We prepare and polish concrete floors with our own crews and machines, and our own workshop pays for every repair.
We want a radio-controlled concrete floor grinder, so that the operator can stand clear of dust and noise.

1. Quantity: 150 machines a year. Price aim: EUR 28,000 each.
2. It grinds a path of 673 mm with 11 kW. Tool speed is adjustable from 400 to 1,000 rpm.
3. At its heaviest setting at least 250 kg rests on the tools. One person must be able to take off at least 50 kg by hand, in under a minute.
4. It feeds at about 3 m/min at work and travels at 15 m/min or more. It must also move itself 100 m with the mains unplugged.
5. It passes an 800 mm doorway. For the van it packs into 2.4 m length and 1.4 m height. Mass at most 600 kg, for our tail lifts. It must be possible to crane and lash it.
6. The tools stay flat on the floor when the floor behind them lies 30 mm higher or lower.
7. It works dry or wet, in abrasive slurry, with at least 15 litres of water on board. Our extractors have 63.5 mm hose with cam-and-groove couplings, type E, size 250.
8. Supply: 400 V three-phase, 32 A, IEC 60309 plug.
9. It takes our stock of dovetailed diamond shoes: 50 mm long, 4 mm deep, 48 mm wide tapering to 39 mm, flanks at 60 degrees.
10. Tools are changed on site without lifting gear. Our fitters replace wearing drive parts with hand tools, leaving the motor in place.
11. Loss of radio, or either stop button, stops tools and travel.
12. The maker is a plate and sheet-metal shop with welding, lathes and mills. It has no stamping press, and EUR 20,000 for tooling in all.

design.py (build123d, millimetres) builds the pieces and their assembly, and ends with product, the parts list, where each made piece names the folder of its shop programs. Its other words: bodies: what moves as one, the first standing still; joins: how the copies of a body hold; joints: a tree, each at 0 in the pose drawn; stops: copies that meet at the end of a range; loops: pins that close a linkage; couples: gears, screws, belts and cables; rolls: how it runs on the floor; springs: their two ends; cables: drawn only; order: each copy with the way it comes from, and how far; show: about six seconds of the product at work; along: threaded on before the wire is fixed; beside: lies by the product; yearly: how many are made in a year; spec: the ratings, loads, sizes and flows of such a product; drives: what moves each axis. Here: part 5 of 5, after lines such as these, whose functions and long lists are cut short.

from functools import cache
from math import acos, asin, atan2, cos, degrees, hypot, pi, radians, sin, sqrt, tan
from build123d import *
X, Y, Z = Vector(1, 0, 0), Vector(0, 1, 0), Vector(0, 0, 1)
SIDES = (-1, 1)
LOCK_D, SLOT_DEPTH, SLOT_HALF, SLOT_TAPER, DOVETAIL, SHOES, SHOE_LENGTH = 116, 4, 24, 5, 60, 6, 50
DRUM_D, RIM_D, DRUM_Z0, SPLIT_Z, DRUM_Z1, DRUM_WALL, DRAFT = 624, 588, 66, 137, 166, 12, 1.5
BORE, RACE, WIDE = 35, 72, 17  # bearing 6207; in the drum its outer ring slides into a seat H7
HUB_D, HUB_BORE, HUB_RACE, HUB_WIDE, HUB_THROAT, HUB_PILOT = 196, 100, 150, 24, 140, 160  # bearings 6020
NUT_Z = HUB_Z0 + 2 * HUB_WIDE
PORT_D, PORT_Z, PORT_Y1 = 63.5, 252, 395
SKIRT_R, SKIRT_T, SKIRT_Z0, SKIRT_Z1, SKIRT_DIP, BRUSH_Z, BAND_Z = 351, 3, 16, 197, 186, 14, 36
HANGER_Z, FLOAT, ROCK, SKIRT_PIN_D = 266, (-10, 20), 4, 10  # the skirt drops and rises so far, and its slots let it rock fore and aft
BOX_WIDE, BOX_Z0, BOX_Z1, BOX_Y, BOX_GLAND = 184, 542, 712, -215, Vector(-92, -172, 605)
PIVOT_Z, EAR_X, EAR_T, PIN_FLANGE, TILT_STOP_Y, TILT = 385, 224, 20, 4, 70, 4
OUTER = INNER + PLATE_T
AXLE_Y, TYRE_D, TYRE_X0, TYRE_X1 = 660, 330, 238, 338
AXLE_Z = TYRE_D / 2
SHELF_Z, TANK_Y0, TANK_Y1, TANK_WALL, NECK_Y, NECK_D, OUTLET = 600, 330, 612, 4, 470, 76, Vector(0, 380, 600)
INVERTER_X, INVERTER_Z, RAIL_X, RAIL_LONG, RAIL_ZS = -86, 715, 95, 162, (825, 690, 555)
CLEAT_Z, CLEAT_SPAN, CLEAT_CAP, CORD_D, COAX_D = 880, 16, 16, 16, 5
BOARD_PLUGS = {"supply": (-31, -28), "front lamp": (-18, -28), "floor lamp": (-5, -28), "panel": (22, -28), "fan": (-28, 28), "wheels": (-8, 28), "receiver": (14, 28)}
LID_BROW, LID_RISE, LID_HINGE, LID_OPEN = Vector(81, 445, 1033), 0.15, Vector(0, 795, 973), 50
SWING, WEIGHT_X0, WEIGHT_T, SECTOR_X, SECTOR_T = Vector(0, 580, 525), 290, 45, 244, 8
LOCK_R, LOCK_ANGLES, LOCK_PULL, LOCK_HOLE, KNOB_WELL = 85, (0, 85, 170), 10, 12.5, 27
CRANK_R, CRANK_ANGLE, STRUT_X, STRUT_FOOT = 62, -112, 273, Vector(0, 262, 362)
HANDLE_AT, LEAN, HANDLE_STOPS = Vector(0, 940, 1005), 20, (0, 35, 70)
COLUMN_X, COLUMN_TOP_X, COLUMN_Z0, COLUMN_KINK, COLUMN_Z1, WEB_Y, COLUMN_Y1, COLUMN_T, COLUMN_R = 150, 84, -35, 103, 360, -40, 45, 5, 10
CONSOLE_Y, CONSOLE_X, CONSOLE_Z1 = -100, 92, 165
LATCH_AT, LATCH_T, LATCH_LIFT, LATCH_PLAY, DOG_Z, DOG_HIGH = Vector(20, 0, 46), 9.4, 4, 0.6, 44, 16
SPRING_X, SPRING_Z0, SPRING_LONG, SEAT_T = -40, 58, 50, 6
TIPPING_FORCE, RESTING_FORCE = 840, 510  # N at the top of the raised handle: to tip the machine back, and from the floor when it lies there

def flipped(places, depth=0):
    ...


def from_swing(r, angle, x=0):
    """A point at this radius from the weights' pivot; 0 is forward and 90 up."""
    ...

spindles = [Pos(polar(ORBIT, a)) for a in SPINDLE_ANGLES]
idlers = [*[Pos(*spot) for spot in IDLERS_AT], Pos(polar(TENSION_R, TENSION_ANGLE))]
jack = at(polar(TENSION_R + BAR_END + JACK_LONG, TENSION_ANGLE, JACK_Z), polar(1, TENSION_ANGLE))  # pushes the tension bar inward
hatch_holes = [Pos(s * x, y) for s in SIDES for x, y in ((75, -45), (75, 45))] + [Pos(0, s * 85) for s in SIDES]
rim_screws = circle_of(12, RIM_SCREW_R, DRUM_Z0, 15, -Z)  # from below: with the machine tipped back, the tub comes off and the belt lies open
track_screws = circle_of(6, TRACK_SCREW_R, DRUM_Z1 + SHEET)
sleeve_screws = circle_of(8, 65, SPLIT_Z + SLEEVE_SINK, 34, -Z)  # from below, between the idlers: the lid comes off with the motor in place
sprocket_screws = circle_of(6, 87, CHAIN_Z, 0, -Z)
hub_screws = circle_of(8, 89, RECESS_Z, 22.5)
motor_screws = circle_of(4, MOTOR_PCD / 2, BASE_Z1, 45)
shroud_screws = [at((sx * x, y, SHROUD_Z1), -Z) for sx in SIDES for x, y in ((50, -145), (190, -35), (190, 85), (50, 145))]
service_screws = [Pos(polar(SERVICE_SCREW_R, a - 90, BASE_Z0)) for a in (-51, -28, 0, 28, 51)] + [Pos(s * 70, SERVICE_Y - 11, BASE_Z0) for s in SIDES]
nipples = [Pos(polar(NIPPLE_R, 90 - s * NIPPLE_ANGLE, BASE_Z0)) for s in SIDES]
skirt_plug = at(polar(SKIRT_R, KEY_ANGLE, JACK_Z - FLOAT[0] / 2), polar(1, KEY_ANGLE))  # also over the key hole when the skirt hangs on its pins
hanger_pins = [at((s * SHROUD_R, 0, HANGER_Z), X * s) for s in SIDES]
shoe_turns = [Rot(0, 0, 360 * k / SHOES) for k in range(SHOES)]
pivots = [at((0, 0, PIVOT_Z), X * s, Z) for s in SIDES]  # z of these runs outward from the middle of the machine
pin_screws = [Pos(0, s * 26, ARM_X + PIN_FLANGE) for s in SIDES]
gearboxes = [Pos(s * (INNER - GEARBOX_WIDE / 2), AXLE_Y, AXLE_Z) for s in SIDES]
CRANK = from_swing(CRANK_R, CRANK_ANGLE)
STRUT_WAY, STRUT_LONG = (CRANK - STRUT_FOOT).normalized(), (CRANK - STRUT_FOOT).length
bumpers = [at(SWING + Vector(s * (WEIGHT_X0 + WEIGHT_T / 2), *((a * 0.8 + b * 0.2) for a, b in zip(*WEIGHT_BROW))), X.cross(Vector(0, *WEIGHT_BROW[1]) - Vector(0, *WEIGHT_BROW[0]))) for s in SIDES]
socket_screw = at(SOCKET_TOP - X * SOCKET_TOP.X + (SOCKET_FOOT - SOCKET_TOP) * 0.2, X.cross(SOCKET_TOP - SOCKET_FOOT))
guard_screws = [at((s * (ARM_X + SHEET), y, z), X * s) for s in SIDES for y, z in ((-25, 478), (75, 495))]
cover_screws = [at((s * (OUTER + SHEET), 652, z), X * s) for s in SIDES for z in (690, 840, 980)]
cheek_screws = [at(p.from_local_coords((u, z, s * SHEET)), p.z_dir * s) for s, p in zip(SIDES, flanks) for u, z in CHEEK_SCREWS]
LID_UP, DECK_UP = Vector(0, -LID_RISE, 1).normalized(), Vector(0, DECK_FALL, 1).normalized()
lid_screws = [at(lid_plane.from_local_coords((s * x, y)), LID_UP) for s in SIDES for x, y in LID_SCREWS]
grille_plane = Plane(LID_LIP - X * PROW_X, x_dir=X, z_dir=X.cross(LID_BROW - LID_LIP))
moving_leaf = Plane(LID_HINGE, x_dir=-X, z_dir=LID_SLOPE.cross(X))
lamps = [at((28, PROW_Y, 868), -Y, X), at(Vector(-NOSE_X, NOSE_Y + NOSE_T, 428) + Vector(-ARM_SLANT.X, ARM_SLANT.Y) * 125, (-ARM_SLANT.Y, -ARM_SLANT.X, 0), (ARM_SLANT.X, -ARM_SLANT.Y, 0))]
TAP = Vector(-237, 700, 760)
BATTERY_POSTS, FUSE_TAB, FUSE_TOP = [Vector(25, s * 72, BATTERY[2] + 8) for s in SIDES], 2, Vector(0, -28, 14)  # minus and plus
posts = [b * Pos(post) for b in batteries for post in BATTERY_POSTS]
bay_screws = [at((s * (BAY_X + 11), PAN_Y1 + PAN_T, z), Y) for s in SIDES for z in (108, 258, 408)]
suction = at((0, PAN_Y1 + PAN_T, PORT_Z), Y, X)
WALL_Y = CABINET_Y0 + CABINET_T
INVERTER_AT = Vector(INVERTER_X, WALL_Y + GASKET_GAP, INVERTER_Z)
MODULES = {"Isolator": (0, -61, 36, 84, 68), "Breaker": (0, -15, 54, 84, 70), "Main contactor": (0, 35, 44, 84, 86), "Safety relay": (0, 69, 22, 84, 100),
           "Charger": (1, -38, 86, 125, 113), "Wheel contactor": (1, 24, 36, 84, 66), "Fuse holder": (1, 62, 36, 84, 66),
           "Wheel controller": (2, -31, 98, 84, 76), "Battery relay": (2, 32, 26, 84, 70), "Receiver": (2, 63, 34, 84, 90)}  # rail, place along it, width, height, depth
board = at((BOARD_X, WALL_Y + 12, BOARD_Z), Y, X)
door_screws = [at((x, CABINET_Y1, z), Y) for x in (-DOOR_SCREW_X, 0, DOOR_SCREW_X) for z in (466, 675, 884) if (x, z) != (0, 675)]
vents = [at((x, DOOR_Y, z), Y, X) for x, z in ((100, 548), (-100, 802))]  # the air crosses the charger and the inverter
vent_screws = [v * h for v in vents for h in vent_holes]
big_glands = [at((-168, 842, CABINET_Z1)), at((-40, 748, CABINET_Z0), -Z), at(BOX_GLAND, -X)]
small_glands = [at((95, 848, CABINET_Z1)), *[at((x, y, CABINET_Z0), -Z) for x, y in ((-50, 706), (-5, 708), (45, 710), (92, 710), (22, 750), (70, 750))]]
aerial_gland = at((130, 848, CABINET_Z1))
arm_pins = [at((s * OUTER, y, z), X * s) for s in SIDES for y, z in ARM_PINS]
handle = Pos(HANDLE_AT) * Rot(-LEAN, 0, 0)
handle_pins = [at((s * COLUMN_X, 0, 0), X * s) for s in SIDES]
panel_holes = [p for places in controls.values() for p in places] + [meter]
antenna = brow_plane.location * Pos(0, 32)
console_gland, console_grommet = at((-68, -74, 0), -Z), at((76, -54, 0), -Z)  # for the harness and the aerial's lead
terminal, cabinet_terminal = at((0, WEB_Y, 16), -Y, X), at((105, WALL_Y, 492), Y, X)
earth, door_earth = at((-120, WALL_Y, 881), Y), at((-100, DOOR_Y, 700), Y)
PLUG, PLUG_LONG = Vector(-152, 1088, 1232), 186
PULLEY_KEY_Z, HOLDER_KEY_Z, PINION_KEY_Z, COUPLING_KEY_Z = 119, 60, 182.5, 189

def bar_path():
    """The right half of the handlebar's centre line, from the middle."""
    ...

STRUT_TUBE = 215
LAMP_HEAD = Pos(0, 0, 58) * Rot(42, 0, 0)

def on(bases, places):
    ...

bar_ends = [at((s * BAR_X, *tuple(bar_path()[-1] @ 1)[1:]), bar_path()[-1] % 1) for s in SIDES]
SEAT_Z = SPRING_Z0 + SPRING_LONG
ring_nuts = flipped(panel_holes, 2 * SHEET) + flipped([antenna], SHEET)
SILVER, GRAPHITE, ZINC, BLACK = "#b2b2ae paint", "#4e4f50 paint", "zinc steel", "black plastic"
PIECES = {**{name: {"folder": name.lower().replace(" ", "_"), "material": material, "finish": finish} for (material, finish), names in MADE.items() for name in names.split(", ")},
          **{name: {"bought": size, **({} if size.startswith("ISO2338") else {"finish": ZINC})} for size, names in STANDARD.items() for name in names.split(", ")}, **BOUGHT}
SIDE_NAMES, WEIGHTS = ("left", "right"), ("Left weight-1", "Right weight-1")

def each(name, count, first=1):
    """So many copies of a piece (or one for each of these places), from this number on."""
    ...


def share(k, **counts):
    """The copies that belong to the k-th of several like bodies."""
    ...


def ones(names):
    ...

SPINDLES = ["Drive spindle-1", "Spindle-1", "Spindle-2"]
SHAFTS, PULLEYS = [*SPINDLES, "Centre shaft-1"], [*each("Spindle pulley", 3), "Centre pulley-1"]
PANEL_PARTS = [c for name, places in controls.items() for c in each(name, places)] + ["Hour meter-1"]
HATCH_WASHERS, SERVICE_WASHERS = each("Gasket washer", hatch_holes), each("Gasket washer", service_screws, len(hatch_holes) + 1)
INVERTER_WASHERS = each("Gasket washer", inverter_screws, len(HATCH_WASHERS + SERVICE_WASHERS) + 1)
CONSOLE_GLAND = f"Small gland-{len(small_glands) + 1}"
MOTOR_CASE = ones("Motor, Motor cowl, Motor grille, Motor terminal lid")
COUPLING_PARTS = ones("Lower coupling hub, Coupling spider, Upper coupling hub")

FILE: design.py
BODIES = {
    "frame": [],
    "head": [*MOTOR_CASE, *ones("Motor base, Hub, Fixed sprocket, Shroud top, Shroud, Chamber wall, Chamber seal, Seal roof, Dust port, Service gasket, Service cover"), "Power gland-3",
             *ones("Shroud bracket, Bracket screw, Bracket knob"),
             *share(0, Head_ear=2, Pivot_bush=2, Hub_bearing_outer=2, Weld_nut=2, Skirt_washer=2, Skirt_pin=2, Water_nipple=2, Sprocket_pin=2), *each("Hub screw", hub_screws), *each("Sprocket screw", sprocket_screws),
             *each("Motor screw", motor_screws), *each("Shroud screw", shroud_screws), *each("Service screw", service_screws), *SERVICE_WASHERS],
    "drum": [*ones("Drum tub, Drum lid, Hatch, Hatch gasket, Balance weight, Tension bar, Tensioner screw, Jack screw, Belt, Chain, Sleeve, Lock nut, Pinion seal, Seal track, Seal dam"),
             *each("Rim screw", rim_screws), *each("Sleeve screw", sleeve_screws), *each("Track screw", track_screws), *each("Hatch screw", hatch_holes),
             *share(0, Dowel=2, Shaft_bearing_outer=8, Lip_seal=3, Bar_washer=2, Bar_screw=2, Idler_pin=3, Idler_bearing_inner=3, Idler_washer=3, Idler_screw=2),
             *share(0, Idler_lock_washer=3, Wave_washer=4, Balance_screw=2, Hub_bearing_inner=2), *HATCH_WASHERS],
    "rotor": [*ones("Motor rotor, Centre shaft, Centre pulley"), *COUPLING_PARTS, "Pulley key-4", "Pulley key-5", "Shaft bearing inner-4", "Shaft bearing inner-8"],
    **{f"spindle {k + 1}": [SPINDLES[k], f"Shaft bearing inner-{k + 1}", f"Shaft bearing inner-{k + 5}", *ones("Pinion, Pinion key, Pinion washer, Pinion screw") * (k == 0),
                            *share(k, Pulley_key=1, Spindle_pulley=1, Holder_key=1, Holder=1, Wear_sleeve=1, Holder_washer=1, Holder_screw=1, Buffer=3, Buffer_screw=3, Tool_plate=1,
                                   Plate_screw=3, Diamond_shoe=SHOES, Lock_plate=1, Lock_plate_screw=1)] for k in range(3)},
    **{f"idler {k + 1}": share(k, Idler=1, Idler_bearing_outer=1) for k in range(3)},
    "skirt": ones("Skirt, Left skirt rib, Right skirt rib, Skirt felt, Skirt plug, Brush band, Brush bristles"),
    "handle": [*ones("Column, Handlebar, Latch post, Latch pin, Latch spring, Spring seat, Spring screw, Console, Panel, Antenna, Terminal strip, Console grommet, Gland nut"), CONSOLE_GLAND, *PANEL_PARTS,
               *share(0, Column_splice=2, Handle_bush=2, Handle_pin=2, Handle_nut=2, Bar_pin=2, Tube_plug=2, Bar_saddle=2, Bar_cap=2, Clamp_screw=4, Console_screw=6, Terminal_screw=2), *each("Ring nut", ring_nuts)],
    "latch": [*ones("Latch, Latch bar, Latch grip"), *each("Grip screw", 2)],
    "lid": [*ones("Lid, Lid grille, Lid frame, Hinge leaf"), *each("Lid screw", lid_screws), *share(0, Hinge_screw=3, Hinge_nut=3)],
    "valve": ["Valve lever-1"],
    "plug": ones("Plug, Plug collar"),
}
JOINTS = [
    {"name": "head tilt", "type": "hinge", "on": "frame", "moves": "head", "at": (0, 0, PIVOT_Z), "axis": X, "range": [-TILT, TILT], "holds_by": "load"},
    {"name": "drum", "type": "hinge", "on": "head", "moves": "drum", "at": (0, 0, NUT_Z - HUB_WIDE), "axis": Z},
    {"name": "motor", "type": "hinge", "on": "drum", "moves": "rotor", "at": (0, 0, SPLIT_Z), "axis": Z},
    *[{"name": f"spindle {k + 1}", "type": "hinge", "on": "drum", "moves": f"spindle {k + 1}", "at": s.position + Z * PULLEY_KEY_Z, "axis": Z} for k, s in enumerate(spindles)],
    *[{"name": f"idler {k + 1}", "type": "hinge", "on": "drum", "moves": f"idler {k + 1}", "at": i.position + Z * PULLEY_KEY_Z, "axis": Z} for k, i in enumerate(idlers)],
    {"name": "skirt", "type": "slide", "on": "head", "moves": "skirt", "at": (0, 0, SKIRT_DIP), "axis": Z, "range": list(FLOAT), "holds_by": "load"},
    {"name": "handle", "type": "hinge", "on": "frame", "moves": "handle", "at": HANDLE_AT, "axis": -X, "range": [HANDLE_STOPS[0], HANDLE_STOPS[-1]],
     "after": {"handle latch": LATCH_LIFT}, "holds_by": ["Latch-1", "Handle ear-1"]},
    {"name": "handle latch", "type": "hinge", "on": "handle", "moves": "latch", "at": (handle * Pos(LATCH_AT)).position, "axis": (handle * Pos(Y)).position - HANDLE_AT, "range": [0, LATCH_LIFT]},
    {"name": "lid", "type": "hinge", "on": "frame", "moves": "lid", "at": LID_HINGE, "axis": -X, "range": [0, LID_OPEN], "holds_by": ["Hinge base-1", "Hinge leaf-1"]},
    {"name": "plug", "type": "hinge", "on": "handle", "moves": "plug", "at": PLUG, "axis": Z, "slack": True},  # it dangles on its cord
    {"name": "water valve", "type": "hinge", "on": "frame", "moves": "valve", "at": OUTLET - Z * 30, "axis": Y, "range": [0, 90], "holds_by": ["Water valve-1", "Valve lever-1"]},
]
COUPLES = [
    *[{"follows": f"spindle {k + 1}", "drive": "motor", "between": [PULLEYS[k], "Centre pulley-1"], "belt": "Belt-1"} for k in range(3)],
    # The belt isn't crossed: the idlers run on its back
    *[{"follows": f"idler {k + 1}", "drive": "motor", "between": [f"Idler-{k + 1}", "Centre pulley-1"], "belt": "Belt-1", "crossed": True} for k in range(3)],
    # The chain isn't crossed: the pinion walks it round the fixed sprocket, so the drum turns against the spindles
    {"follows": "drum", "drive": "spindle 1", "between": ["Fixed sprocket-1", "Pinion-1"], "belt": "Chain-1", "crossed": True},
]
STOPS = [*[{"joint": "head tilt", "at": s * TILT, "between": ["Head ear-1", "Tilt stop-1"]} for s in SIDES],
         *[{"joint": "skirt", "at": z, "between": ["Skirt-1", "Skirt pin-1"]} for z in FLOAT],
         *[{"joint": "handle", "at": a, "between": ["Latch-1", "Handle ear-1"]} for a in (HANDLE_STOPS[0], HANDLE_STOPS[-1])],
         *[{"joint": "handle latch", "at": a, "between": ["Latch-1", other]} for a, other in ((0, "Handle ear-1"), (LATCH_LIFT, "Column-1"))],
         {"joint": "lid", "at": 0, "between": ["Lid-1", "Front cover-1"]}, {"joint": "lid", "at": LID_OPEN, "between": ["Hinge leaf-1", "Hinge base-1"]}]
LOOPS = []

for k, (s, side) in enumerate(zip(SIDES, SIDE_NAMES)):
    BODIES[f"{side} wheel"] = share(k, Gearmotor_output=1, Wheel_bearing_inner=2, Wheel_shaft=1, Shaft_circlip=1, Wheel_key=1, Drive_key=1, Drive_flange=1, Drive_screw=2,
                                    Wheel_bush=1, Wheel=1, Tyre=1, Wheel_washer=1, Wheel_screw=1)
    BODIES[f"{side} weight"] = [WEIGHTS[k], f"Strut pin-{k + 3}", *share(k, Weight_bush=1, Plunger_body=1, Plunger_nut=1, Bumper=1)]
    BODIES.update({f"{side} lock": share(k, Plunger_pin=1), f"{side} strut": share(k, Strut_tube=1), f"{side} strut rod": share(k, Strut_rod=1)})
    JOINTS += [
        {"name": f"{side} wheel", "type": "hinge", "on": "frame", "moves": f"{side} wheel", "at": (s * (OUTER + WIDE), AXLE_Y, AXLE_Z), "axis": X},
        {"name": f"{side} weight", "type": "hinge", "on": "frame", "moves": f"{side} weight", "at": SWING + X * s * (WEIGHT_X0 + WEIGHT_T / 2), "axis": -X,
         "range": [LOCK_ANGLES[0], LOCK_ANGLES[-1]], "after": {f"{side} lock": LOCK_PULL}, "holds_by": share(k, Plunger_pin=1, Sector=1)},
        {"name": f"{side} lock", "type": "slide", "on": f"{side} weight", "moves": f"{side} lock", "at": from_swing(LOCK_R, 0, s * WEIGHT_X0), "axis": X * s, "range": [0, LOCK_PULL],
         "holds_by": share(k, Plunger_body=1, Plunger_pin=1)},
        {"name": f"{side} strut", "type": "hinge", "on": "frame", "moves": f"{side} strut", "at": STRUT_FOOT + X * s * STRUT_X, "axis": X},
        {"name": f"{side} strut rod", "type": "slide", "on": f"{side} strut", "moves": f"{side} strut rod", "at": STRUT_FOOT + X * s * STRUT_X + STRUT_WAY * STRUT_TUBE, "axis": STRUT_WAY},
    ]
    LOOPS.append({"between": [f"{side} strut rod", f"{side} weight"], "at": CRANK + X * s * STRUT_X, "axis": X})
    STOPS += [{"joint": f"{side} weight", "at": a, "between": [f"Plunger nut-{k + 1}", f"Weight stop-{2 * k + n}"]} for n, a in ((1, LOCK_ANGLES[0]), (2, LOCK_ANGLES[-1]))]


def joined(how, firsts, seconds):
    firsts, seconds = ([v] if isinstance(v, str) else v for v in (firsts, seconds))
    count = max(len(firsts), len(seconds))
    return [[firsts[k * len(firsts) // count], seconds[k * len(seconds) // count], how] for k in range(count)]


CROSS_MEMBERS = ones("Floor pan, Cabinet, Door frame, Shelf, Deck")
JOINS = [
    # MIG fillet welds; the head's pivots are reamed and bored in line afterwards
    *joined("weld", CROSS_MEMBERS, "Left side-1"), *joined("weld", CROSS_MEMBERS, "Right side-1"), *joined("weld", ones("Door frame, Floor pan"), "Cabinet-1"),
    *joined("weld", ones("Left arm, Right arm"), ones("Left side, Right side")), *joined("weld", ones("Handle ear, Plain ear"), "Deck-1"), *joined("weld", "Nose socket-1", "Nose plate-1"),
    *[join for other in ones("Deck, Left side, Right side") for join in joined("weld", each("Deck rib", 2), other)],
    *joined("weld", each("Head ear", 2), "Motor base-1"), *joined("weld", ones("Shroud, Chamber wall"), "Shroud top-1"), *joined("weld", "Dust port-1", "Shroud-1"),
    *joined("weld", [*ones("Latch post, Spring seat"), *each("Column splice", 2)], "Column-1"),
    # TIG welds
    *joined("weld", "Seal roof-1", "Chamber wall-1"), *joined("weld", "Seal dam-1", "Seal track-1"),
    # Spot and projection welds
    *joined("weld", ones("Left skirt rib, Right skirt rib"), "Skirt-1"), *joined("weld", each("Weld nut", 3), ["Shroud-1", "Shroud-1", "Nose socket-1"]),
    # Contact adhesive, and foam tape under the grille
    *joined("glue", "Skirt felt-1", "Skirt-1"), *joined("glue", "Lid grille-1", "Lid-1"),
    *joined("glue", "Brush band-1", "Skirt-1"),  # on adhesive hook-and-loop tape, so that it peels off when worn
    *joined("glue", each("Lamp lens", 2), each("Lamp", 2)),  # sealed in as the lamp is sold
    # Press fits; the inner rings of the hub and the idlers slide on, and are clamped
    *joined("press", each("Shaft bearing inner", 8), SHAFTS * 2), *joined("press", each("Sprocket pin", 2), "Hub-1"), *joined("press", each("Arm pin", 4), ones("Left side, Right side")),
    *joined("press", [*each("Lip seal", 3), *each("Dowel", 2)], "Drum tub-1"), *joined("press", "Pinion seal-1", "Drum lid-1"), *joined("press", PULLEYS, SHAFTS),
    *joined("press", each("Wear sleeve", 3), each("Holder", 3)), *joined("press", "Chamber seal-1", "Chamber wall-1"), *joined("press", "Skirt plug-1", "Skirt-1"),
    *joined("press", each("Idler bearing outer", 3), each("Idler", 3)), *joined("press", each("Hub bearing outer", 2), "Hub-1"), *joined("press", each("Bar pin", 2), each("Bar cap", 2)),
    *joined("press", each("Wheel bearing outer", 4), each("Wheel housing", 2)), *joined("press", each("Wheel bearing inner", 4), each("Wheel shaft", 2)),
    *joined("press", "Lower coupling hub-1", "Centre shaft-1"), *joined("press", "Upper coupling hub-1", "Motor rotor-1"),
    *joined("press", each("Pivot bush", 2), each("Head ear", 2)), *joined("press", each("Weight bush", 2), list(WEIGHTS)), *joined("press", each("Wheel bush", 2), each("Wheel", 2)),
    *joined("press", each("Tube plug", 2), "Handlebar-1"), *joined("press", "Latch grip-1", "Latch bar-1"), *joined("press", "Tank cap-1", "Tank-1"), *joined("press", "Water valve-1", "Tank grommet-1"),
    *joined("press", "Tank grommet-1", "Tank-1"), *joined("press", "Console grommet-1", "Console-1"), *joined("press", ones("Cord grommet, Harness grommet, Aerial grommet"), "Deck-1"),
    *joined("press", each("Vent nut", vent_screws), "Door-1"), *joined("press", each("Cheek nut", cheek_screws), "Front cover-1"),
    *joined("magnet", each("Lamp magnet", 2), ones("Front cover, Left arm")),
    *[[f"{name}-1", f"Rail-{row + 1}", "snap"] for name, (row, *_) in MODULES.items()],
]


def put(what, way=None, travel=0, **more):
    return {"put": [what] if isinstance(what, str) else what, **({"from": way, "travel": travel} if way is not None else {}), **more}


def group(name, *steps):
    return {"group": name, "steps": list(steps)}


def screwed(name, places, travel=40, first=1):
    """Each goes in along its own axis; those that point the same way share a step."""
    ways = {}
    for copy, place in zip(each(name, places, first), places):
        ways.setdefault(tuple(round(v, 4) + 0.0 for v in Plane(place).z_dir), []).append(copy)
    return [put(some, way, travel) for way, some in ways.items()]


def bearing(name, number):
    return [f"{name} bearing inner-{number}", f"{name} bearing outer-{number}"]


def shaft_unit(k):
    end_key = f"Holder key-{k + 1}" if k < 3 else "Pulley key-5"
    return [group(f"shaft {k + 1}", put(SHAFTS[k]), put(f"Pulley key-{k + 1}", X, 20), put(PULLEYS[k], Z, 120), put(bearing("Shaft", k + 5), Z, 90), put(bearing("Shaft", k + 1), -Z, 70),
                  put(end_key, X, 20)),
            put(f"@shaft {k + 1}", -Z, 120)]


def idler_unit(k):
    return [group(f"idler {k + 1}", put(f"Idler-{k + 1}"), put(bearing("Idler", k + 1), Z, 40), put(f"Idler pin-{k + 1}", Z, 40)), put(f"@idler {k + 1}", -Z, 80)]


def tool_holder(k):
    inward = [Plane(turn).x_dir * -75 for turn in shoe_turns]
    return [group(f"holder {k + 1}", put(f"Holder-{k + 1}"), put(f"Wear sleeve-{k + 1}", Z, 20), put(share(k, Buffer=3), -Z, 30), put(share(k, Buffer_screw=3), Z, 30)), put(f"@holder {k + 1}", -Z, 40),
            put(f"Holder washer-{k + 1}", -Z, 30), put(f"Holder screw-{k + 1}", -Z, 70), put(f"Tool plate-{k + 1}", -Z, 20), put(share(k, Plate_screw=3), -Z, 30),
            *[put(shoe, path=[way, -Z * 30]) for shoe, way in zip(share(k, Diamond_shoe=SHOES), inward)], put(f"Lock plate-{k + 1}", -Z, 30), put(f"Lock plate screw-{k + 1}", -Z, 30)]


def wheel_drive(k):
    out, side = X * SIDES[k], SIDE_NAMES[k]
    return [put(share(k, Gearmotor=1, Gearmotor_output=1), path=[out * -120, Y * 430]),
            group(f"{side} axle", put(f"Wheel housing-{k + 1}"), put(bearing("Wheel", 2 * k + 2), -out, 50), put(bearing("Wheel", 2 * k + 1), -out, 30), put(f"Housing circlip-{k + 1}", -out, 20),
                  put(f"Wheel shaft-{k + 1}", out, 160), put(f"Shaft circlip-{k + 1}", -out, 110), put(f"Wheel key-{k + 1}", Z, 60)),
            put(f"@{side} axle", out, 170), put(share(k, Housing_screw=4), out, 60),
            group(f"{side} wheel", put(share(k, Wheel=1, Tyre=1)), put(f"Wheel bush-{k + 1}", -out, 60)), put(f"@{side} wheel", out, 110),
            put(f"Drive key-{k + 1}", path=[Z * 20, out * 60]), put(f"Drive flange-{k + 1}", out, 60), put(f"Wheel washer-{k + 1}", out, 40), put(share(k, Wheel_screw=1, Drive_screw=2), out, 60)]


def battery_unit(k):
    inward = X * -SIDES[k] * 55
    return [put(f"Battery-{k + 1}", path=[Z * 180, inward, Y * 98, -Z * 140, Y * 520]), put(f"Battery clamp-{k + 1}", path=[Z * 40, inward, Y * 620]),
            put(share(k, Battery_nut=2), path=[Z * 30, inward, Y * 620])]


def weight_mount(k):
    out = X * SIDES[k]
    return [put(f"Weight axle-{k + 1}", out, 60), group(f"sector {k + 1}", put(f"Sector-{k + 1}"), put(share(k, Weight_stop=2), out, 30), put(share(k, Stop_nut=2), -out, 20)),
            put(f"@sector {k + 1}", out, 110), put(share(k, Axle_screw=4), out, 90), put(share(k, Axle_nut=4), path=[out * -60, Y * -400])]


def weight_unit(k):
    out, side = X * SIDES[k], SIDE_NAMES[k]
    return [group(f"{side} weight", put(WEIGHTS[k]), put(f"Weight bush-{k + 1}", -out, 60), put(share(k, Plunger_body=1, Plunger_pin=1), out, 100), *screwed("Bumper", bumpers[k:k + 1], 30, k + 1),
                  put(f"Plunger nut-{k + 1}", -out, 60), put(share(k, Strut_tube=1, Strut_rod=1), -out, 60), put(f"Strut pin-{k + 3}", -out, 60)),
            put(f"@{side} weight", out, 110), put(f"Strut pin-{k + 1}", out, 100), put(f"Axle cap-{k + 1}", out, 20), put(f"Cap screw-{k + 1}", out, 40)]


def along_handle(way):
    return (handle * Pos(way)).position - HANDLE_AT


BACK, UP = along_handle(Y), along_handle(Z)
HEAD_STEPS = [
    put("Drum lid-1"), put("Pinion seal-1", -Z, 40), put("Sleeve-1", Z, 20), put(each("Sleeve screw", sleeve_screws), -Z, 50), *[step for k in range(4) for step in shaft_unit(k)],
    put("Tension bar-1", -Z, 80), put(each("Bar washer", 2), -Z, 70), put(each("Bar screw", 2), -Z, 90), *[step for k in range(3) for step in idler_unit(k)],
    put(each("Idler washer", 3), -Z, 40), put(each("Idler lock washer", 3), -Z, 40), put([*each("Idler screw", 2), "Tensioner screw-1"], -Z, 90),
    put("Belt-1", in_place="wound"),  # with the tension bar backed off: round the idlers first, then over the pulleys
    *screwed("Jack screw", [jack], 70),
    group("drum tub", put("Drum tub-1"), put([*each("Wave washer", 4), *each("Dowel", 2)], Z, 90), put(each("Lip seal", 3), -Z, 30)), put("@drum tub", -Z, 100), put(each("Rim screw", rim_screws), -Z, 110),
    put("Hatch gasket-1", -Z, 20), put(HATCH_WASHERS, -Z, 20), put("Hatch-1", -Z, 20), put(each("Hatch screw", hatch_holes), -Z, 30),
    group("seal track", put("Seal track-1"), put("Seal dam-1", Z, 20)), put("@seal track", Z, 110), put(each("Track screw", track_screws), Z, 30),
    put("Balance weight-1", Z, 50), put(each("Balance screw", 2), Z, 50), put("Lower coupling hub-1", Z, 110), put("Coupling spider-1", Z, 60),
    put("Pinion key-1", X, 20), put("Pinion-1", Z, 40), put("Pinion washer-1", Z, 20), put("Pinion screw-1", Z, 30),
    group("hub", put("Hub-1"), put(bearing("Hub", 2), -Z, 60), put(bearing("Hub", 1), -Z, 40), put(each("Sprocket pin", 2), -Z, 20), put("Fixed sprocket-1", -Z, 20), put(each("Sprocket screw", sprocket_screws), -Z, 30)),
    put("@hub", Z, 100), put("Lock nut-1", Z, 80), put("Chain-1", in_place="wound"),  # greased, and closed by its connecting link
    group("base", put("Motor base-1"), put(each("Head ear", 2), Z, 20), put("Pivot bush-1", X, 40), put("Pivot bush-2", -X, 40),
          group("shroud", put("Shroud top-1"), put("Chamber wall-1", -Z, 20), put("Seal roof-1", -Z, 30), group("shroud wall", put("Shroud-1"), put("Dust port-1", Y, 20), *screwed("Weld nut", flipped(hanger_pins), 20)),
                put("@shroud wall", -Z, 130), put("Chamber seal-1", -Z, 130)),
          put("@shroud", -Z, 20), put(each("Shroud screw", shroud_screws), -Z, 250)),
    put("@base", Z, 240), put(each("Hub screw", hub_screws), Z, 40), put("Service gasket-1", Z, 30), put(SERVICE_WASHERS, Z, 30), put("Service cover-1", Z, 30),
    put(each("Service screw", service_screws), Z, 30), put(each("Water nipple", 2), Z, 30),
    put("Shroud bracket-1", Z, 30), put("Bracket screw-1", Z, 30), put("Bracket knob-1", -Y, 30),
    group("motor", put([*MOTOR_CASE, "Motor rotor-1"]), put("Upper coupling hub-1", -Z, 60), put("Power gland-3", -X, 30)), put("@motor", Z, 220),
    *[put(screw, path=[Z * 32, Y * s.position.Y * 2]) for screw, s in zip(each("Motor screw", motor_screws), motor_screws)],
    *[step for k in range(3) for step in tool_holder(k)],
    group("skirt", put("Skirt-1"), put(ones("Left skirt rib, Right skirt rib"), -Y, 20), put("Skirt felt-1", -Z, 190), put(ones("Brush band, Brush bristles"), -Z, 40), *screwed("Skirt plug", [skirt_plug], 20)),
    put("@skirt", -Z, 300), *screwed("Skirt washer", hanger_pins, 20), *screwed("Skirt pin", hanger_pins),
]
HANDLE_STEPS = [
    put("Column-1"), put(each("Column splice", 2), BACK, 60), put(ones("Latch post, Spring seat"), BACK, 100),
    group("latch", put("Latch-1"), put("Latch spring-1", UP, 30)), put("@latch", path=[X * 30, BACK * 90]),
    put("Latch pin-1", BACK, 70), put("Spring screw-1", UP, 30), put("Latch bar-1", -X, 120), put(each("Grip screw", 2), BACK, 70), put("Latch grip-1", -X, 120),
    put(each("Bar saddle", 2), BACK, 100), group("handlebar", put("Handlebar-1"), *screwed("Tube plug", on([handle], bar_ends), 30)), put("@handlebar", BACK, 80),
    put(each("Bar cap", 2), BACK, 60), put(each("Bar pin", 2), BACK, 80), put(each("Clamp screw", 4), -BACK, 80),
    put("Terminal strip-1", -BACK, 20), put(each("Terminal screw", 2), -BACK, 30),
    group("console", put("Console-1"), put(["Console grommet-1", CONSOLE_GLAND], -UP, 20), put("Gland nut-1", path=[UP * 20, BACK * 60]), put("Panel-1", -BACK, 20), put(PANEL_PARTS, -BACK, 50), *screwed("Antenna", [handle * antenna]), *screwed("Ring nut", on([handle], ring_nuts), 70)),
    put("@console", -BACK, 40), put(each("Console screw", 6), -BACK, 30),
]
ORDER = [
    put("Left side-1"), put("Cabinet-1", X, 20), put("Door frame-1", Y, 30), put("Floor pan-1", X, 20), put("Shelf-1", X, 20),
    group("deck", put("Deck-1"), put(ones("Handle ear, Plain ear"), DECK_UP, 20), put(each("Deck rib", 2), -DECK_UP, 20)), put("@deck", DECK_UP, 50),
    put("Right side-1", X, 20), *screwed("Arm pin", arm_pins, 20), put("Left arm-1", -X, 200), put("Right arm-1", X, 200), *weight_mount(0), *weight_mount(1),
    *wheel_drive(0), *wheel_drive(1), put(each("Battery rod", 4), path=[Z * 135, -Y * 200]), put(each("Battery nut", 4, 5), -Z, 20),
    put("Aerial gland-1", path=[Z * 10, X * -35, Z * 80]), put(ones("Power gland, Small gland"), Z, 90), put(["Power gland-2", *each("Small gland", 6, 2)], path=[-Z * 20, -Y * 450]), put(ones("Cord grommet, Harness grommet, Aerial grommet"), DECK_UP, 30),
    put("Terminal strip-2", Y, 330), put(each("Terminal screw", 2, 3), Y, 330), *[put(c, path=[Y * 30, -Z * 30, Y * 300]) for c in ones("Earth washer, Earth screw")],
    put("Earth nut-1", -Y, 60),
    *[put(c, path=[X * 40, -Z * 40, Y * 120]) for c in ones("Cord cleat, Cleat cap")], put(each("Cleat screw", 2), -X, 70),
    group("inverter gasket", put("Inverter gasket-1"), put(INVERTER_WASHERS, Y, 20)), put("@inverter gasket", Y, 330), put("Inverter-1", Y, 400), put(each("Inverter screw", 4), Y, 30), put(each("Rail", 3), Y, 330), put(each("Rail screw", 6), Y, 30), put([f"{name}-1" for name in MODULES], Y, 330),
    put(each("Board spacer", 4), Y, 30), put("Logic board-1", Y, 330), put(each("Board screw", 4), Y, 30),
    group("door", put("Door-1"), put(each("Vent nut", vent_screws), -Y, 20), put(ones("Cabinet fan, Air outlet, Isolator handle"), Y, 50), put(each("Vent screw", vent_screws), Y, 30),
          put(f"Ring nut-{len(ring_nuts) + 1}", -Y, 50), put("Earth screw-2", Y, 30), put("Earth washer-2", -Y, 40), put("Earth nut-2", -Y, 40)),
    group("door gasket", put("Door gasket-1"), put(each("Door spacer", door_screws), Y, 20)), *[put(c, path=[Y * 60, -Z * 30, Y * 120]) for c in ("@door gasket", "@door")], put(each("Door screw", door_screws), Y, 30),
    put("Tank-1", -Y, 320), put("Tank grommet-1", -Z, 20), put(ones("Water valve, Valve lever"), -Z, 30), put("Tray-1", path=[Z * 36, -Y * 420]), put(each("Tray screw", 2), path=[Z * 50, -Y * 420]), put("Tank cap-1", Z, 30),
    group("cover", put("Front cover-1"), *screwed("Cheek nut", flipped(cheek_screws), 20), *screwed("Cheek", cheek_screws[::5], 20), *screwed("Cheek screw", cheek_screws)),
    put("@cover", -Y, 380), *screwed("Cover screw", cover_screws),
    group("lid", put("Lid-1"), put("Lid grille-1", grille_plane.z_dir, 20), put("Lid frame-1", -LID_UP, 120), put(each("Lid screw", lid_screws), LID_UP, 20),
          put(ones("Hinge base, Hinge leaf"), moving_leaf.z_dir, 30), put(each("Hinge screw", 3), moving_leaf.z_dir, 30), put(each("Hinge nut", 3), -moving_leaf.z_dir, 20)),
    put("@lid", Z, 130), put(each("Deck screw", 3), DECK_UP, 30), put("Tap bracket-1", -X, 20), put(each("Tap screw", 2), -X, 30), put("Water inlet-1", -Z, 30), put("Inlet nut-1", Z, 20),
    group("head", *HEAD_STEPS), put("@head", -Z, 860), *screwed("Head pin", pivots, 60), *screwed("Head pin screw", on(pivots, pin_screws)),
    *[step for k, s in enumerate(SIDES, 1) for step in (group(f"tilt stop {k}", put(f"Tilt stop-{k}"), put(f"Tilt stop nut-{k}", X * -s, 50)), put(f"@tilt stop {k}", X * s, 60))],
    group("nose", put("Nose socket-1"), *screwed("Weld nut", flipped([socket_screw]), 20, 3), put("Nose plate-1", Y, 20), *screwed("Socket screw", [socket_screw])),
    put("@nose", -Y, 40), put(each("Nose screw", 4), -Y, 30),
    put("Guard-1", Z, 450), *screwed("Guard screw", guard_screws), *weight_unit(0), *weight_unit(1),
    *screwed("Lamp magnet", lamps), *[put(share(k, Lamp=1, Lamp_lens=1), Plane(lamps[k]).z_dir, 20) for k in range(2)],
    group("handle", *HANDLE_STEPS), put("@handle", UP, 130), *screwed("Handle bush", handle_pins, 60), *screwed("Handle pin", handle_pins, 80),
    *screwed("Handle nut", flipped(handle_pins), 30),
    *battery_unit(0), *battery_unit(1), *[put(c, path=[Z * 40, X * -post.position.X, Y * 620]) for c, post in zip([*each("Post screw", 3), "Battery fuse-1", "Fuse screw-1"], posts + posts[3:])],
    group("bay cover", put("Bay cover-1"), put("Suction adapter-1", Y, 80), put(each("Adapter screw", 3), Y, 30)), put("@bay cover", Y, 300), put(each("Bay screw", bay_screws), Y, 30),
    put(ones("Plug, Plug collar"), Y, 200), put(ones("Transmitter, Transmitter stop"), -X, 100),
]


def cable(d, finish, *corners, r=0):
    """Laid along these corners, each rounded to r or as far as there is room; a body's name holds for the corners after it."""
    body, bodies, points = "frame", [], []
    for corner in corners:
        if isinstance(corner, str):
            body = corner
        else:
            bodies.append(body)
            points.append(Vector(corner))
    legs = [b - a for a, b in zip(points, points[1:])]
    wanted = [0, *[(r or 4 * d) * tan(radians(a.get_angle(b)) / 2) for a, b in zip(legs, legs[1:])], 0]
    room = [1, *[min(1, leg.length / (a + b + 1e-6)) for leg, a, b in zip(legs, wanted, wanted[1:])], 1]
    backs, through = [w * min(room[k:k + 2]) for k, w in enumerate(wanted)], []
    for k, leg in enumerate(legs):
        way = leg.normalized()
        through.append([bodies[k], points[k] + way * backs[k], way])
        if leg.length - backs[k] - backs[k + 1] > 3:
            through.append([bodies[k + 1], points[k + 1] - way * backs[k + 1], way])
    return {"d": d, "finish": finish, "through": through}


def pole(name, end, k=0):
    """A terminal on the upper (1) or lower (-1) shoulder of a module, k places right of its middle."""
    row, x, wide, high, deep = MODULES[name]
    return Vector(RAIL_X + x + k * wide / 3.5, WALL_Y + deep - 18, RAIL_ZS[row] + (high / 2 - 9) * end)


def inverter_pole(x, end):
    return Vector(INVERTER_X + x, INVERTER_AT.Y + 132, INVERTER_Z + 120 * end)


def board_plug(name):
    return (board * Pos(*BOARD_PLUGS[name], 1.6)).position


def strip_pole(x):
    return (cabinet_terminal * Pos(x, 0, 16)).position


def ahead(point, y):
    return Vector(point.X, y, point.Z)


def level(point, z):
    return Vector(point.X, point.Y, z)


def wire(d, finish, a, b, y=845):
    """From terminal to terminal, behind the cabinet's door."""
    return cable(d, finish, a, ahead(a, y), ahead(b, y), b)


def on_handle(*points):
    return ["handle", *[(handle * Pos(p)).position for p in points]]


ORANGE, GREY, TAN, RED, EARTHED, PHASES = "#e07850 rubber", "#66625c rubber", "#c4ae8e plastic", "red plastic", "green plastic", ("brown plastic", BLACK, "grey plastic")
SUPPLY_IN, MOTOR_OUT = (g.position for g in big_glands[:2])
PANEL_OUT, FLOOR_LAMP_OUT, FRONT_LAMP_OUT, LEFT_OUT, RIGHT_OUT, MINUS_OUT, PLUS_OUT = (g.position for g in small_glands)
CORD_END, WIRE_Z = level(SUPPLY_IN, CLEAT_Z - 22), 828
MINUS_POST, LINK_LEFT, LINK_RIGHT, PLUS_POST = (post.position for post in (*posts[:3], posts[3] * Pos(FUSE_TOP + Z * 8)))
HARNESS_IN, AERIAL_IN = console_gland.position, console_grommet.position
LAMP_INLETS = [(lamp * LAMP_HEAD * Pos(0, -38, 6)).position for lamp in lamps]
LAMP_TAILS = [(lamp * LAMP_HEAD * Pos(0, -70, 6)).position for lamp in lamps]

# Supply rails
#   400 V three-phase, 30 A at most: cord of 4 x 6 mm2, plug, gland, cleat, isolator, breaker 32 A, main contactor, inverter.
#   Cabinet, door and motor each have an earth wire; the cord's earth core is its longest.
#   24 V, 80 A at its peak: two batteries in series, fuse 80 A on the plus post, battery relay, fuse 63 A, wheel contactor, wheel controller, by wires of 16 mm2.
#   The battery relay is closed only while the key switch and the isolator's auxiliary contact are, and opens under 22 V; nothing but the charger lies before it.
#   24 V, 20 A: from the charger behind the breaker, by wires of 4 mm2 and the fuse 25 A, to the battery's side of that relay. At 2.9 m/min the wheel controller
#   gives the motors a quarter of the voltage, so their rated 42 A take 11 A from this rail; brakes, lamps and controls take 3.5 A.
#   24 V, 5 A: from the fuse 5 A behind the battery relay to the safety relay and the logic board, which makes 5 V, 0.5 A.
# Loads and inputs
#   Main motor, 22 A, with its own fan and no brake or encoder: inverter 33 A, by the screened orange lead of 4 x 6 mm2.
#   Each wheel motor, 21 A and 40 A at its peak, with brake 0.6 A and encoder: a channel of the wheel controller, by one lead of 2 x 4 + 6 x 0.25 mm2.
#   Lamps, 0.75 A each: transistors on the logic board, by leads of 2 x 0.75 mm2.
#   Green buttons, selectors and knob: divided and filtered inputs of the logic board, by two terminal strips and the panel harness, which also feeds the hour meter.
#   Cabinet fan, 0.2 A: a plug on the logic board.
#   Receiver, wheel controller and, behind that, the inverter talk to the logic board on one RS-485 bus. The antenna's coaxial lead runs unbroken to the receiver.
#   Stop button and the receiver's stop outputs: in series in both channels of the safety relay, which drops both contactors and the inverter's torque.
#   At "manual", the mode switch's one contact tells the logic board to ignore the joysticks; the receiver's stop outputs stay in the circuit.
#   The blue button is wired to the safety relay's monitored reset, and the relay's signal contact to the logic board.
CABLES = [
    cable(16, ORANGE, (760, 2190, 8), (430, 2330, 8), (40, 2130, 8), (PLUG.X, 1500, 8), (PLUG.X, 1130, 60), level(PLUG, 700), "plug", PLUG - Z * PLUG_LONG, r=260),
    cable(16, ORANGE, "plug", PLUG, "handle", level(PLUG, 1324), (-146, 998, 1324), "frame", (-200, 900, 1089), level(SUPPLY_IN, 1000), CORD_END, r=52),
    cable(16, ORANGE, level(MOTOR_OUT, INVERTER_Z - 130), level(MOTOR_OUT, 362), (-100, 400, 362), (-150, 140, 640), "head", (-196, -30, 652), BOX_GLAND - X * 104, BOX_GLAND + X * 12, r=70),
    cable(4.5, EARTHED, CORD_END - X * 4, level(CORD_END - X * 4, 740), (-192, 790, 740), (-192, 790, earth.position.Z), earth.position + Y * 45, earth.position + Y * 5.6),
    cable(4.5, EARTHED, earth.position + Vector(5, 3.5, 0), earth.position + Vector(40, 8, 0), (INVERTER_X + 6, 740, earth.position.Z), (INVERTER_X + 6, 740, INVERTER_Z + 130)),
    cable(4.5, EARTHED, door_earth.position - Y * 10, ahead(door_earth.position, 866), (-108, 866, 872), (-108, 725, 872), earth.position + Vector(4, 4, -3)),
    *[line for k, colour in enumerate(PHASES, -1) for line in (
        cable(4.5, colour, CORD_END + Vector(3, 5 * k), level(CORD_END + Vector(3, 5 * k), WIRE_Z), (-30, CORD_END.Y + 5 * k, WIRE_Z), ahead(pole("Isolator", 1, k), 800), pole("Isolator", 1, k)),
        wire(4.5, colour, pole("Isolator", -1, k), pole("Breaker", -1, k), 790 + 6 * k),
        wire(4.5, colour, pole("Breaker", 1, k), pole("Main contactor", 1, k), 800 + 6 * k),
        wire(4.5, colour, pole("Main contactor", -1, k), inverter_pole(50 + 14 * k, 1), 842 + 6 * k))],
    *[wire(3, PHASES[k], pole("Breaker", 1, k - 0.5), pole("Charger", 1, 2 * k - 1), 815) for k in (0, 1)],
    cable(8, BLACK, LINK_LEFT, level(LINK_LEFT, 305), level(LINK_RIGHT, 305), LINK_RIGHT),
    cable(8, RED, PLUS_POST, level(PLUS_POST, 315), level(PLUS_OUT, 315), level(PLUS_OUT, 488), (95, 800, 488), ahead(pole("Battery relay", -1, -1), 800), pole("Battery relay", -1, -1)),
    cable(8, BLACK, MINUS_POST, level(MINUS_POST, 315), level(MINUS_OUT, 315), level(MINUS_OUT, 488), (MINUS_OUT.X, 815, 488), ahead(pole("Wheel controller", 1, -1), 815), pole("Wheel controller", 1, -1)),
    wire(8, RED, pole("Battery relay", 1, -1), pole("Fuse holder", -1, -1), 790), wire(8, RED, pole("Fuse holder", 1, -1), pole("Wheel contactor", -1), 800),
    wire(8, RED, pole("Wheel contactor", 1), pole("Wheel controller", 1, 1), 828), wire(8, RED, pole("Battery relay", -1, 1), pole("Fuse holder", -1, 1), 812),
    wire(4, RED, pole("Charger", -1, 1), pole("Fuse holder", 1, 1), 816), wire(4, BLACK, pole("Charger", -1, -1), pole("Wheel controller", 1, -1.4), 812),
    wire(2, BLACK, pole("Battery relay", 1), pole("Wheel controller", 1, -1.2), 780),
    *[cable(9, BLACK, g.position + Vector(-20 * s, 0, 170), (out.X, AXLE_Y, AXLE_Z + 170), level(out, 385), level(out, RAIL_ZS[2] - 42)) for s, g, out in zip(SIDES, gearboxes, (LEFT_OUT, RIGHT_OUT))],
    *[wire(4, GREY, a, b) for a, b in (
        (pole("Fuse holder", 1), board_plug("supply")), (pole("Fuse holder", 1), pole("Safety relay", 1)), (pole("Wheel controller", 1), inverter_pole(50, -1)),
        (board_plug("wheels"), pole("Wheel controller", -1)), (board_plug("receiver"), pole("Receiver", 1, -1)), (board_plug("panel"), strip_pole(2)),
        (strip_pole(32), pole("Safety relay", -1, -1)), (strip_pole(48), pole("Receiver", -1)), (pole("Receiver", 1, 1), pole("Safety relay", -1, 1)),
        (strip_pole(24), pole("Safety relay", -1, -0.5)), (pole("Safety relay", -1, 0.5), strip_pole(8)),
        (pole("Battery relay", 1, 1), pole("Isolator", 1, 1.6)), (pole("Isolator", -1, 1.6), strip_pole(-20)), (strip_pole(-12), pole("Battery relay", -1)),
        (pole("Safety relay", 1, 1), pole("Main contactor", -1, 1.5)), (pole("Safety relay", -1), pole("Wheel contactor", 1, 1)), (pole("Safety relay", 1, -1), inverter_pole(20, -1)))],
    cable(3, GREY, board_plug("fan"), ahead(board_plug("fan"), 830), (vents[0] * Pos(-41, 41, -64)).position, (vents[0] * Pos(-41, 41, -30)).position),
    cable(6, BLACK, board_plug("front lamp"), ahead(board_plug("front lamp"), 785), (FRONT_LAMP_OUT.X, 785, 485), level(FRONT_LAMP_OUT, 485), level(FRONT_LAMP_OUT, 395),
          (28, 300, 395), (28, 300, 780), LAMP_TAILS[0], LAMP_INLETS[0]),
    cable(6, BLACK, board_plug("floor lamp"), ahead(board_plug("floor lamp"), 770), (-75, 770, 480), level(FLOOR_LAMP_OUT, 480), level(FLOOR_LAMP_OUT, 395),
          (-180, 330, 440), (-190, -130, 378), (-260, -172, 378), LAMP_TAILS[1] - Z * 20, LAMP_INLETS[1]),
    # Clamped in a gland at each end, the harness lies in a loop on the deck, which pays out as the handle is lowered; so does the aerial's lead
    cable(9, GREY, strip_pole(16), ahead(strip_pole(16), 800), level(PANEL_OUT, 560), level(PANEL_OUT, 990), (20, 945, 948), (-60, 945, 948), (-115, 872, 955), (-85, 845, 962),
          *on_handle(HARNESS_IN - Z * 48, HARNESS_IN + Z * 10), r=30),
    *[cable(2, colour, *on_handle((h.position.X + dx, CONSOLE_Y + 30, h.position.Z), (h.position.X + dx, WEB_Y - 9, h.position.Z), (0.8 * h.position.X + dx, WEB_Y - 9, 22)))
      for h in panel_holes for dx, colour in ((-3, RED), (3, BLACK))],
    cable(COAX_D, BLACK, pole("Receiver", 1), ahead(pole("Receiver", 1), 860), level(aerial_gland.position, 660), level(aerial_gland.position, 985), (132, 945, 940), (100, 985, 930), (65, 945, 940),
          *on_handle(AERIAL_IN - Z * 40, AERIAL_IN + Z * 150, (antenna * Pos(0, 0, -34)).position, (antenna * Pos(0, 0, -18)).position), r=25),
    # Water from the tank and from the inlet to the shroud, and dust from the shroud to the extractor
    cable(15, "white plastic", OUTLET - Z * 72, level(OUTLET, 450), "head", nipples[1].position + Z * 120, nipples[1].position + Z * 28),
    cable(15, "white plastic", TAP - Z * 84, TAP - Z * 130, (-226, TAP.Y, 380), (-226, 630, 380), (-178, 550, 380), (-178, 360, 400), "head", nipples[0].position + Z * 105, nipples[0].position + Z * 28, r=46),
    cable(38, GREY, TAP + Z * 14, TAP + Z * 70, (-238, 712, 945), (-216, 792, 1035), "handle", (-146, 820, 1146), (-58, 852, 1230), (36, 915, 1292), (124, 1010, 1346), (104, 1200, 1310), (30, 1200, 1050), r=150),
    cable(72, TAN, "head", (0, PORT_Y1, PORT_Z), "frame", suction.position - Y * 60),
    cable(64, TAN, suction.position + Y * 62, (0, 1020, PORT_Z), (0, 1400, 32), (90, 2050, 32), (430, 2230, 32), (740, 2090, 32), r=300),
]

product = {
    "name": "Radio-controlled planetary floor grinder",
    "yearly": 150,
    "pieces": PIECES,
    "bodies": BODIES,
    "joins": JOINS,
    "joints": JOINTS,
    "stops": STOPS,
    "loops": LOOPS,
    "couples": COUPLES,
    # The motor's case stands on the head, and its shaft turns inside the drum
    "drives": [{"joint": "motor", "by": ["Motor-1", "Motor rotor-1"], "rated": 72, "peak": 130, "speed": 8700, "with": "drum"},
               *[{"joint": f"{side} wheel", "by": share(k, Gearmotor=1, Gearmotor_output=1), "rated": 115, "peak": 230, "speed": 120, "brake": True} for k, side in enumerate(SIDE_NAMES)]],
    "rolls": {"along": -Y, "wheels": [[f"{side} wheel", f"Tyre-{k + 1}"] for k, side in enumerate(SIDE_NAMES)]},
    "springs": [{"copy": "Latch spring-1", "from": ["latch", (handle * Pos(SPRING_X, 0, SPRING_Z0)).position], "to": ["handle", (handle * Pos(SPRING_X, 0, SEAT_Z)).position]}],
    "cables": CABLES,
    "order": ORDER,
    "beside": ones("Transmitter, Transmitter stop"),
    "show": [{"move": {"motor": 2160, "roll": 500}, "seconds": 3, "steady": True},
             {"move": {"left lock": LOCK_PULL, "right lock": LOCK_PULL, "handle latch": LATCH_LIFT}, "seconds": 0.3},
             {"move": {"left weight": LOCK_ANGLES[-1], "right weight": LOCK_ANGLES[-1], "handle": HANDLE_STOPS[-1]}, "seconds": 1.6},
             {"move": {"left lock": 0, "right lock": 0, "handle latch": 0}, "seconds": 0.3},
             {"move": {"motor": 4320, "roll": 0}, "seconds": 2, "steady": True}],
    "spec": {"grams": 515000, "volts": 400, "watts": 11000, "size": [None, 720, None],
             "loads": [*[{"on": "Handlebar-1", "newtons": force, "way": way, "at": (handle * Pos(bar_path()[3] @ 0.5)).position} for force, way in ((TIPPING_FORCE, BACK), (RESTING_FORCE, -BACK))],
                       *[{"joint": f"spindle {k + 1}", "newton_metres": 32} for k in range(3)]],
             "flows": [{"of": "water", "bar": 0.03, "in": OUTLET + Z * 6, "out": OUTLET - Z * 68, "open": {"water valve": 0}, "shut": {"water valve": 90}, "bore": 7}]},
}
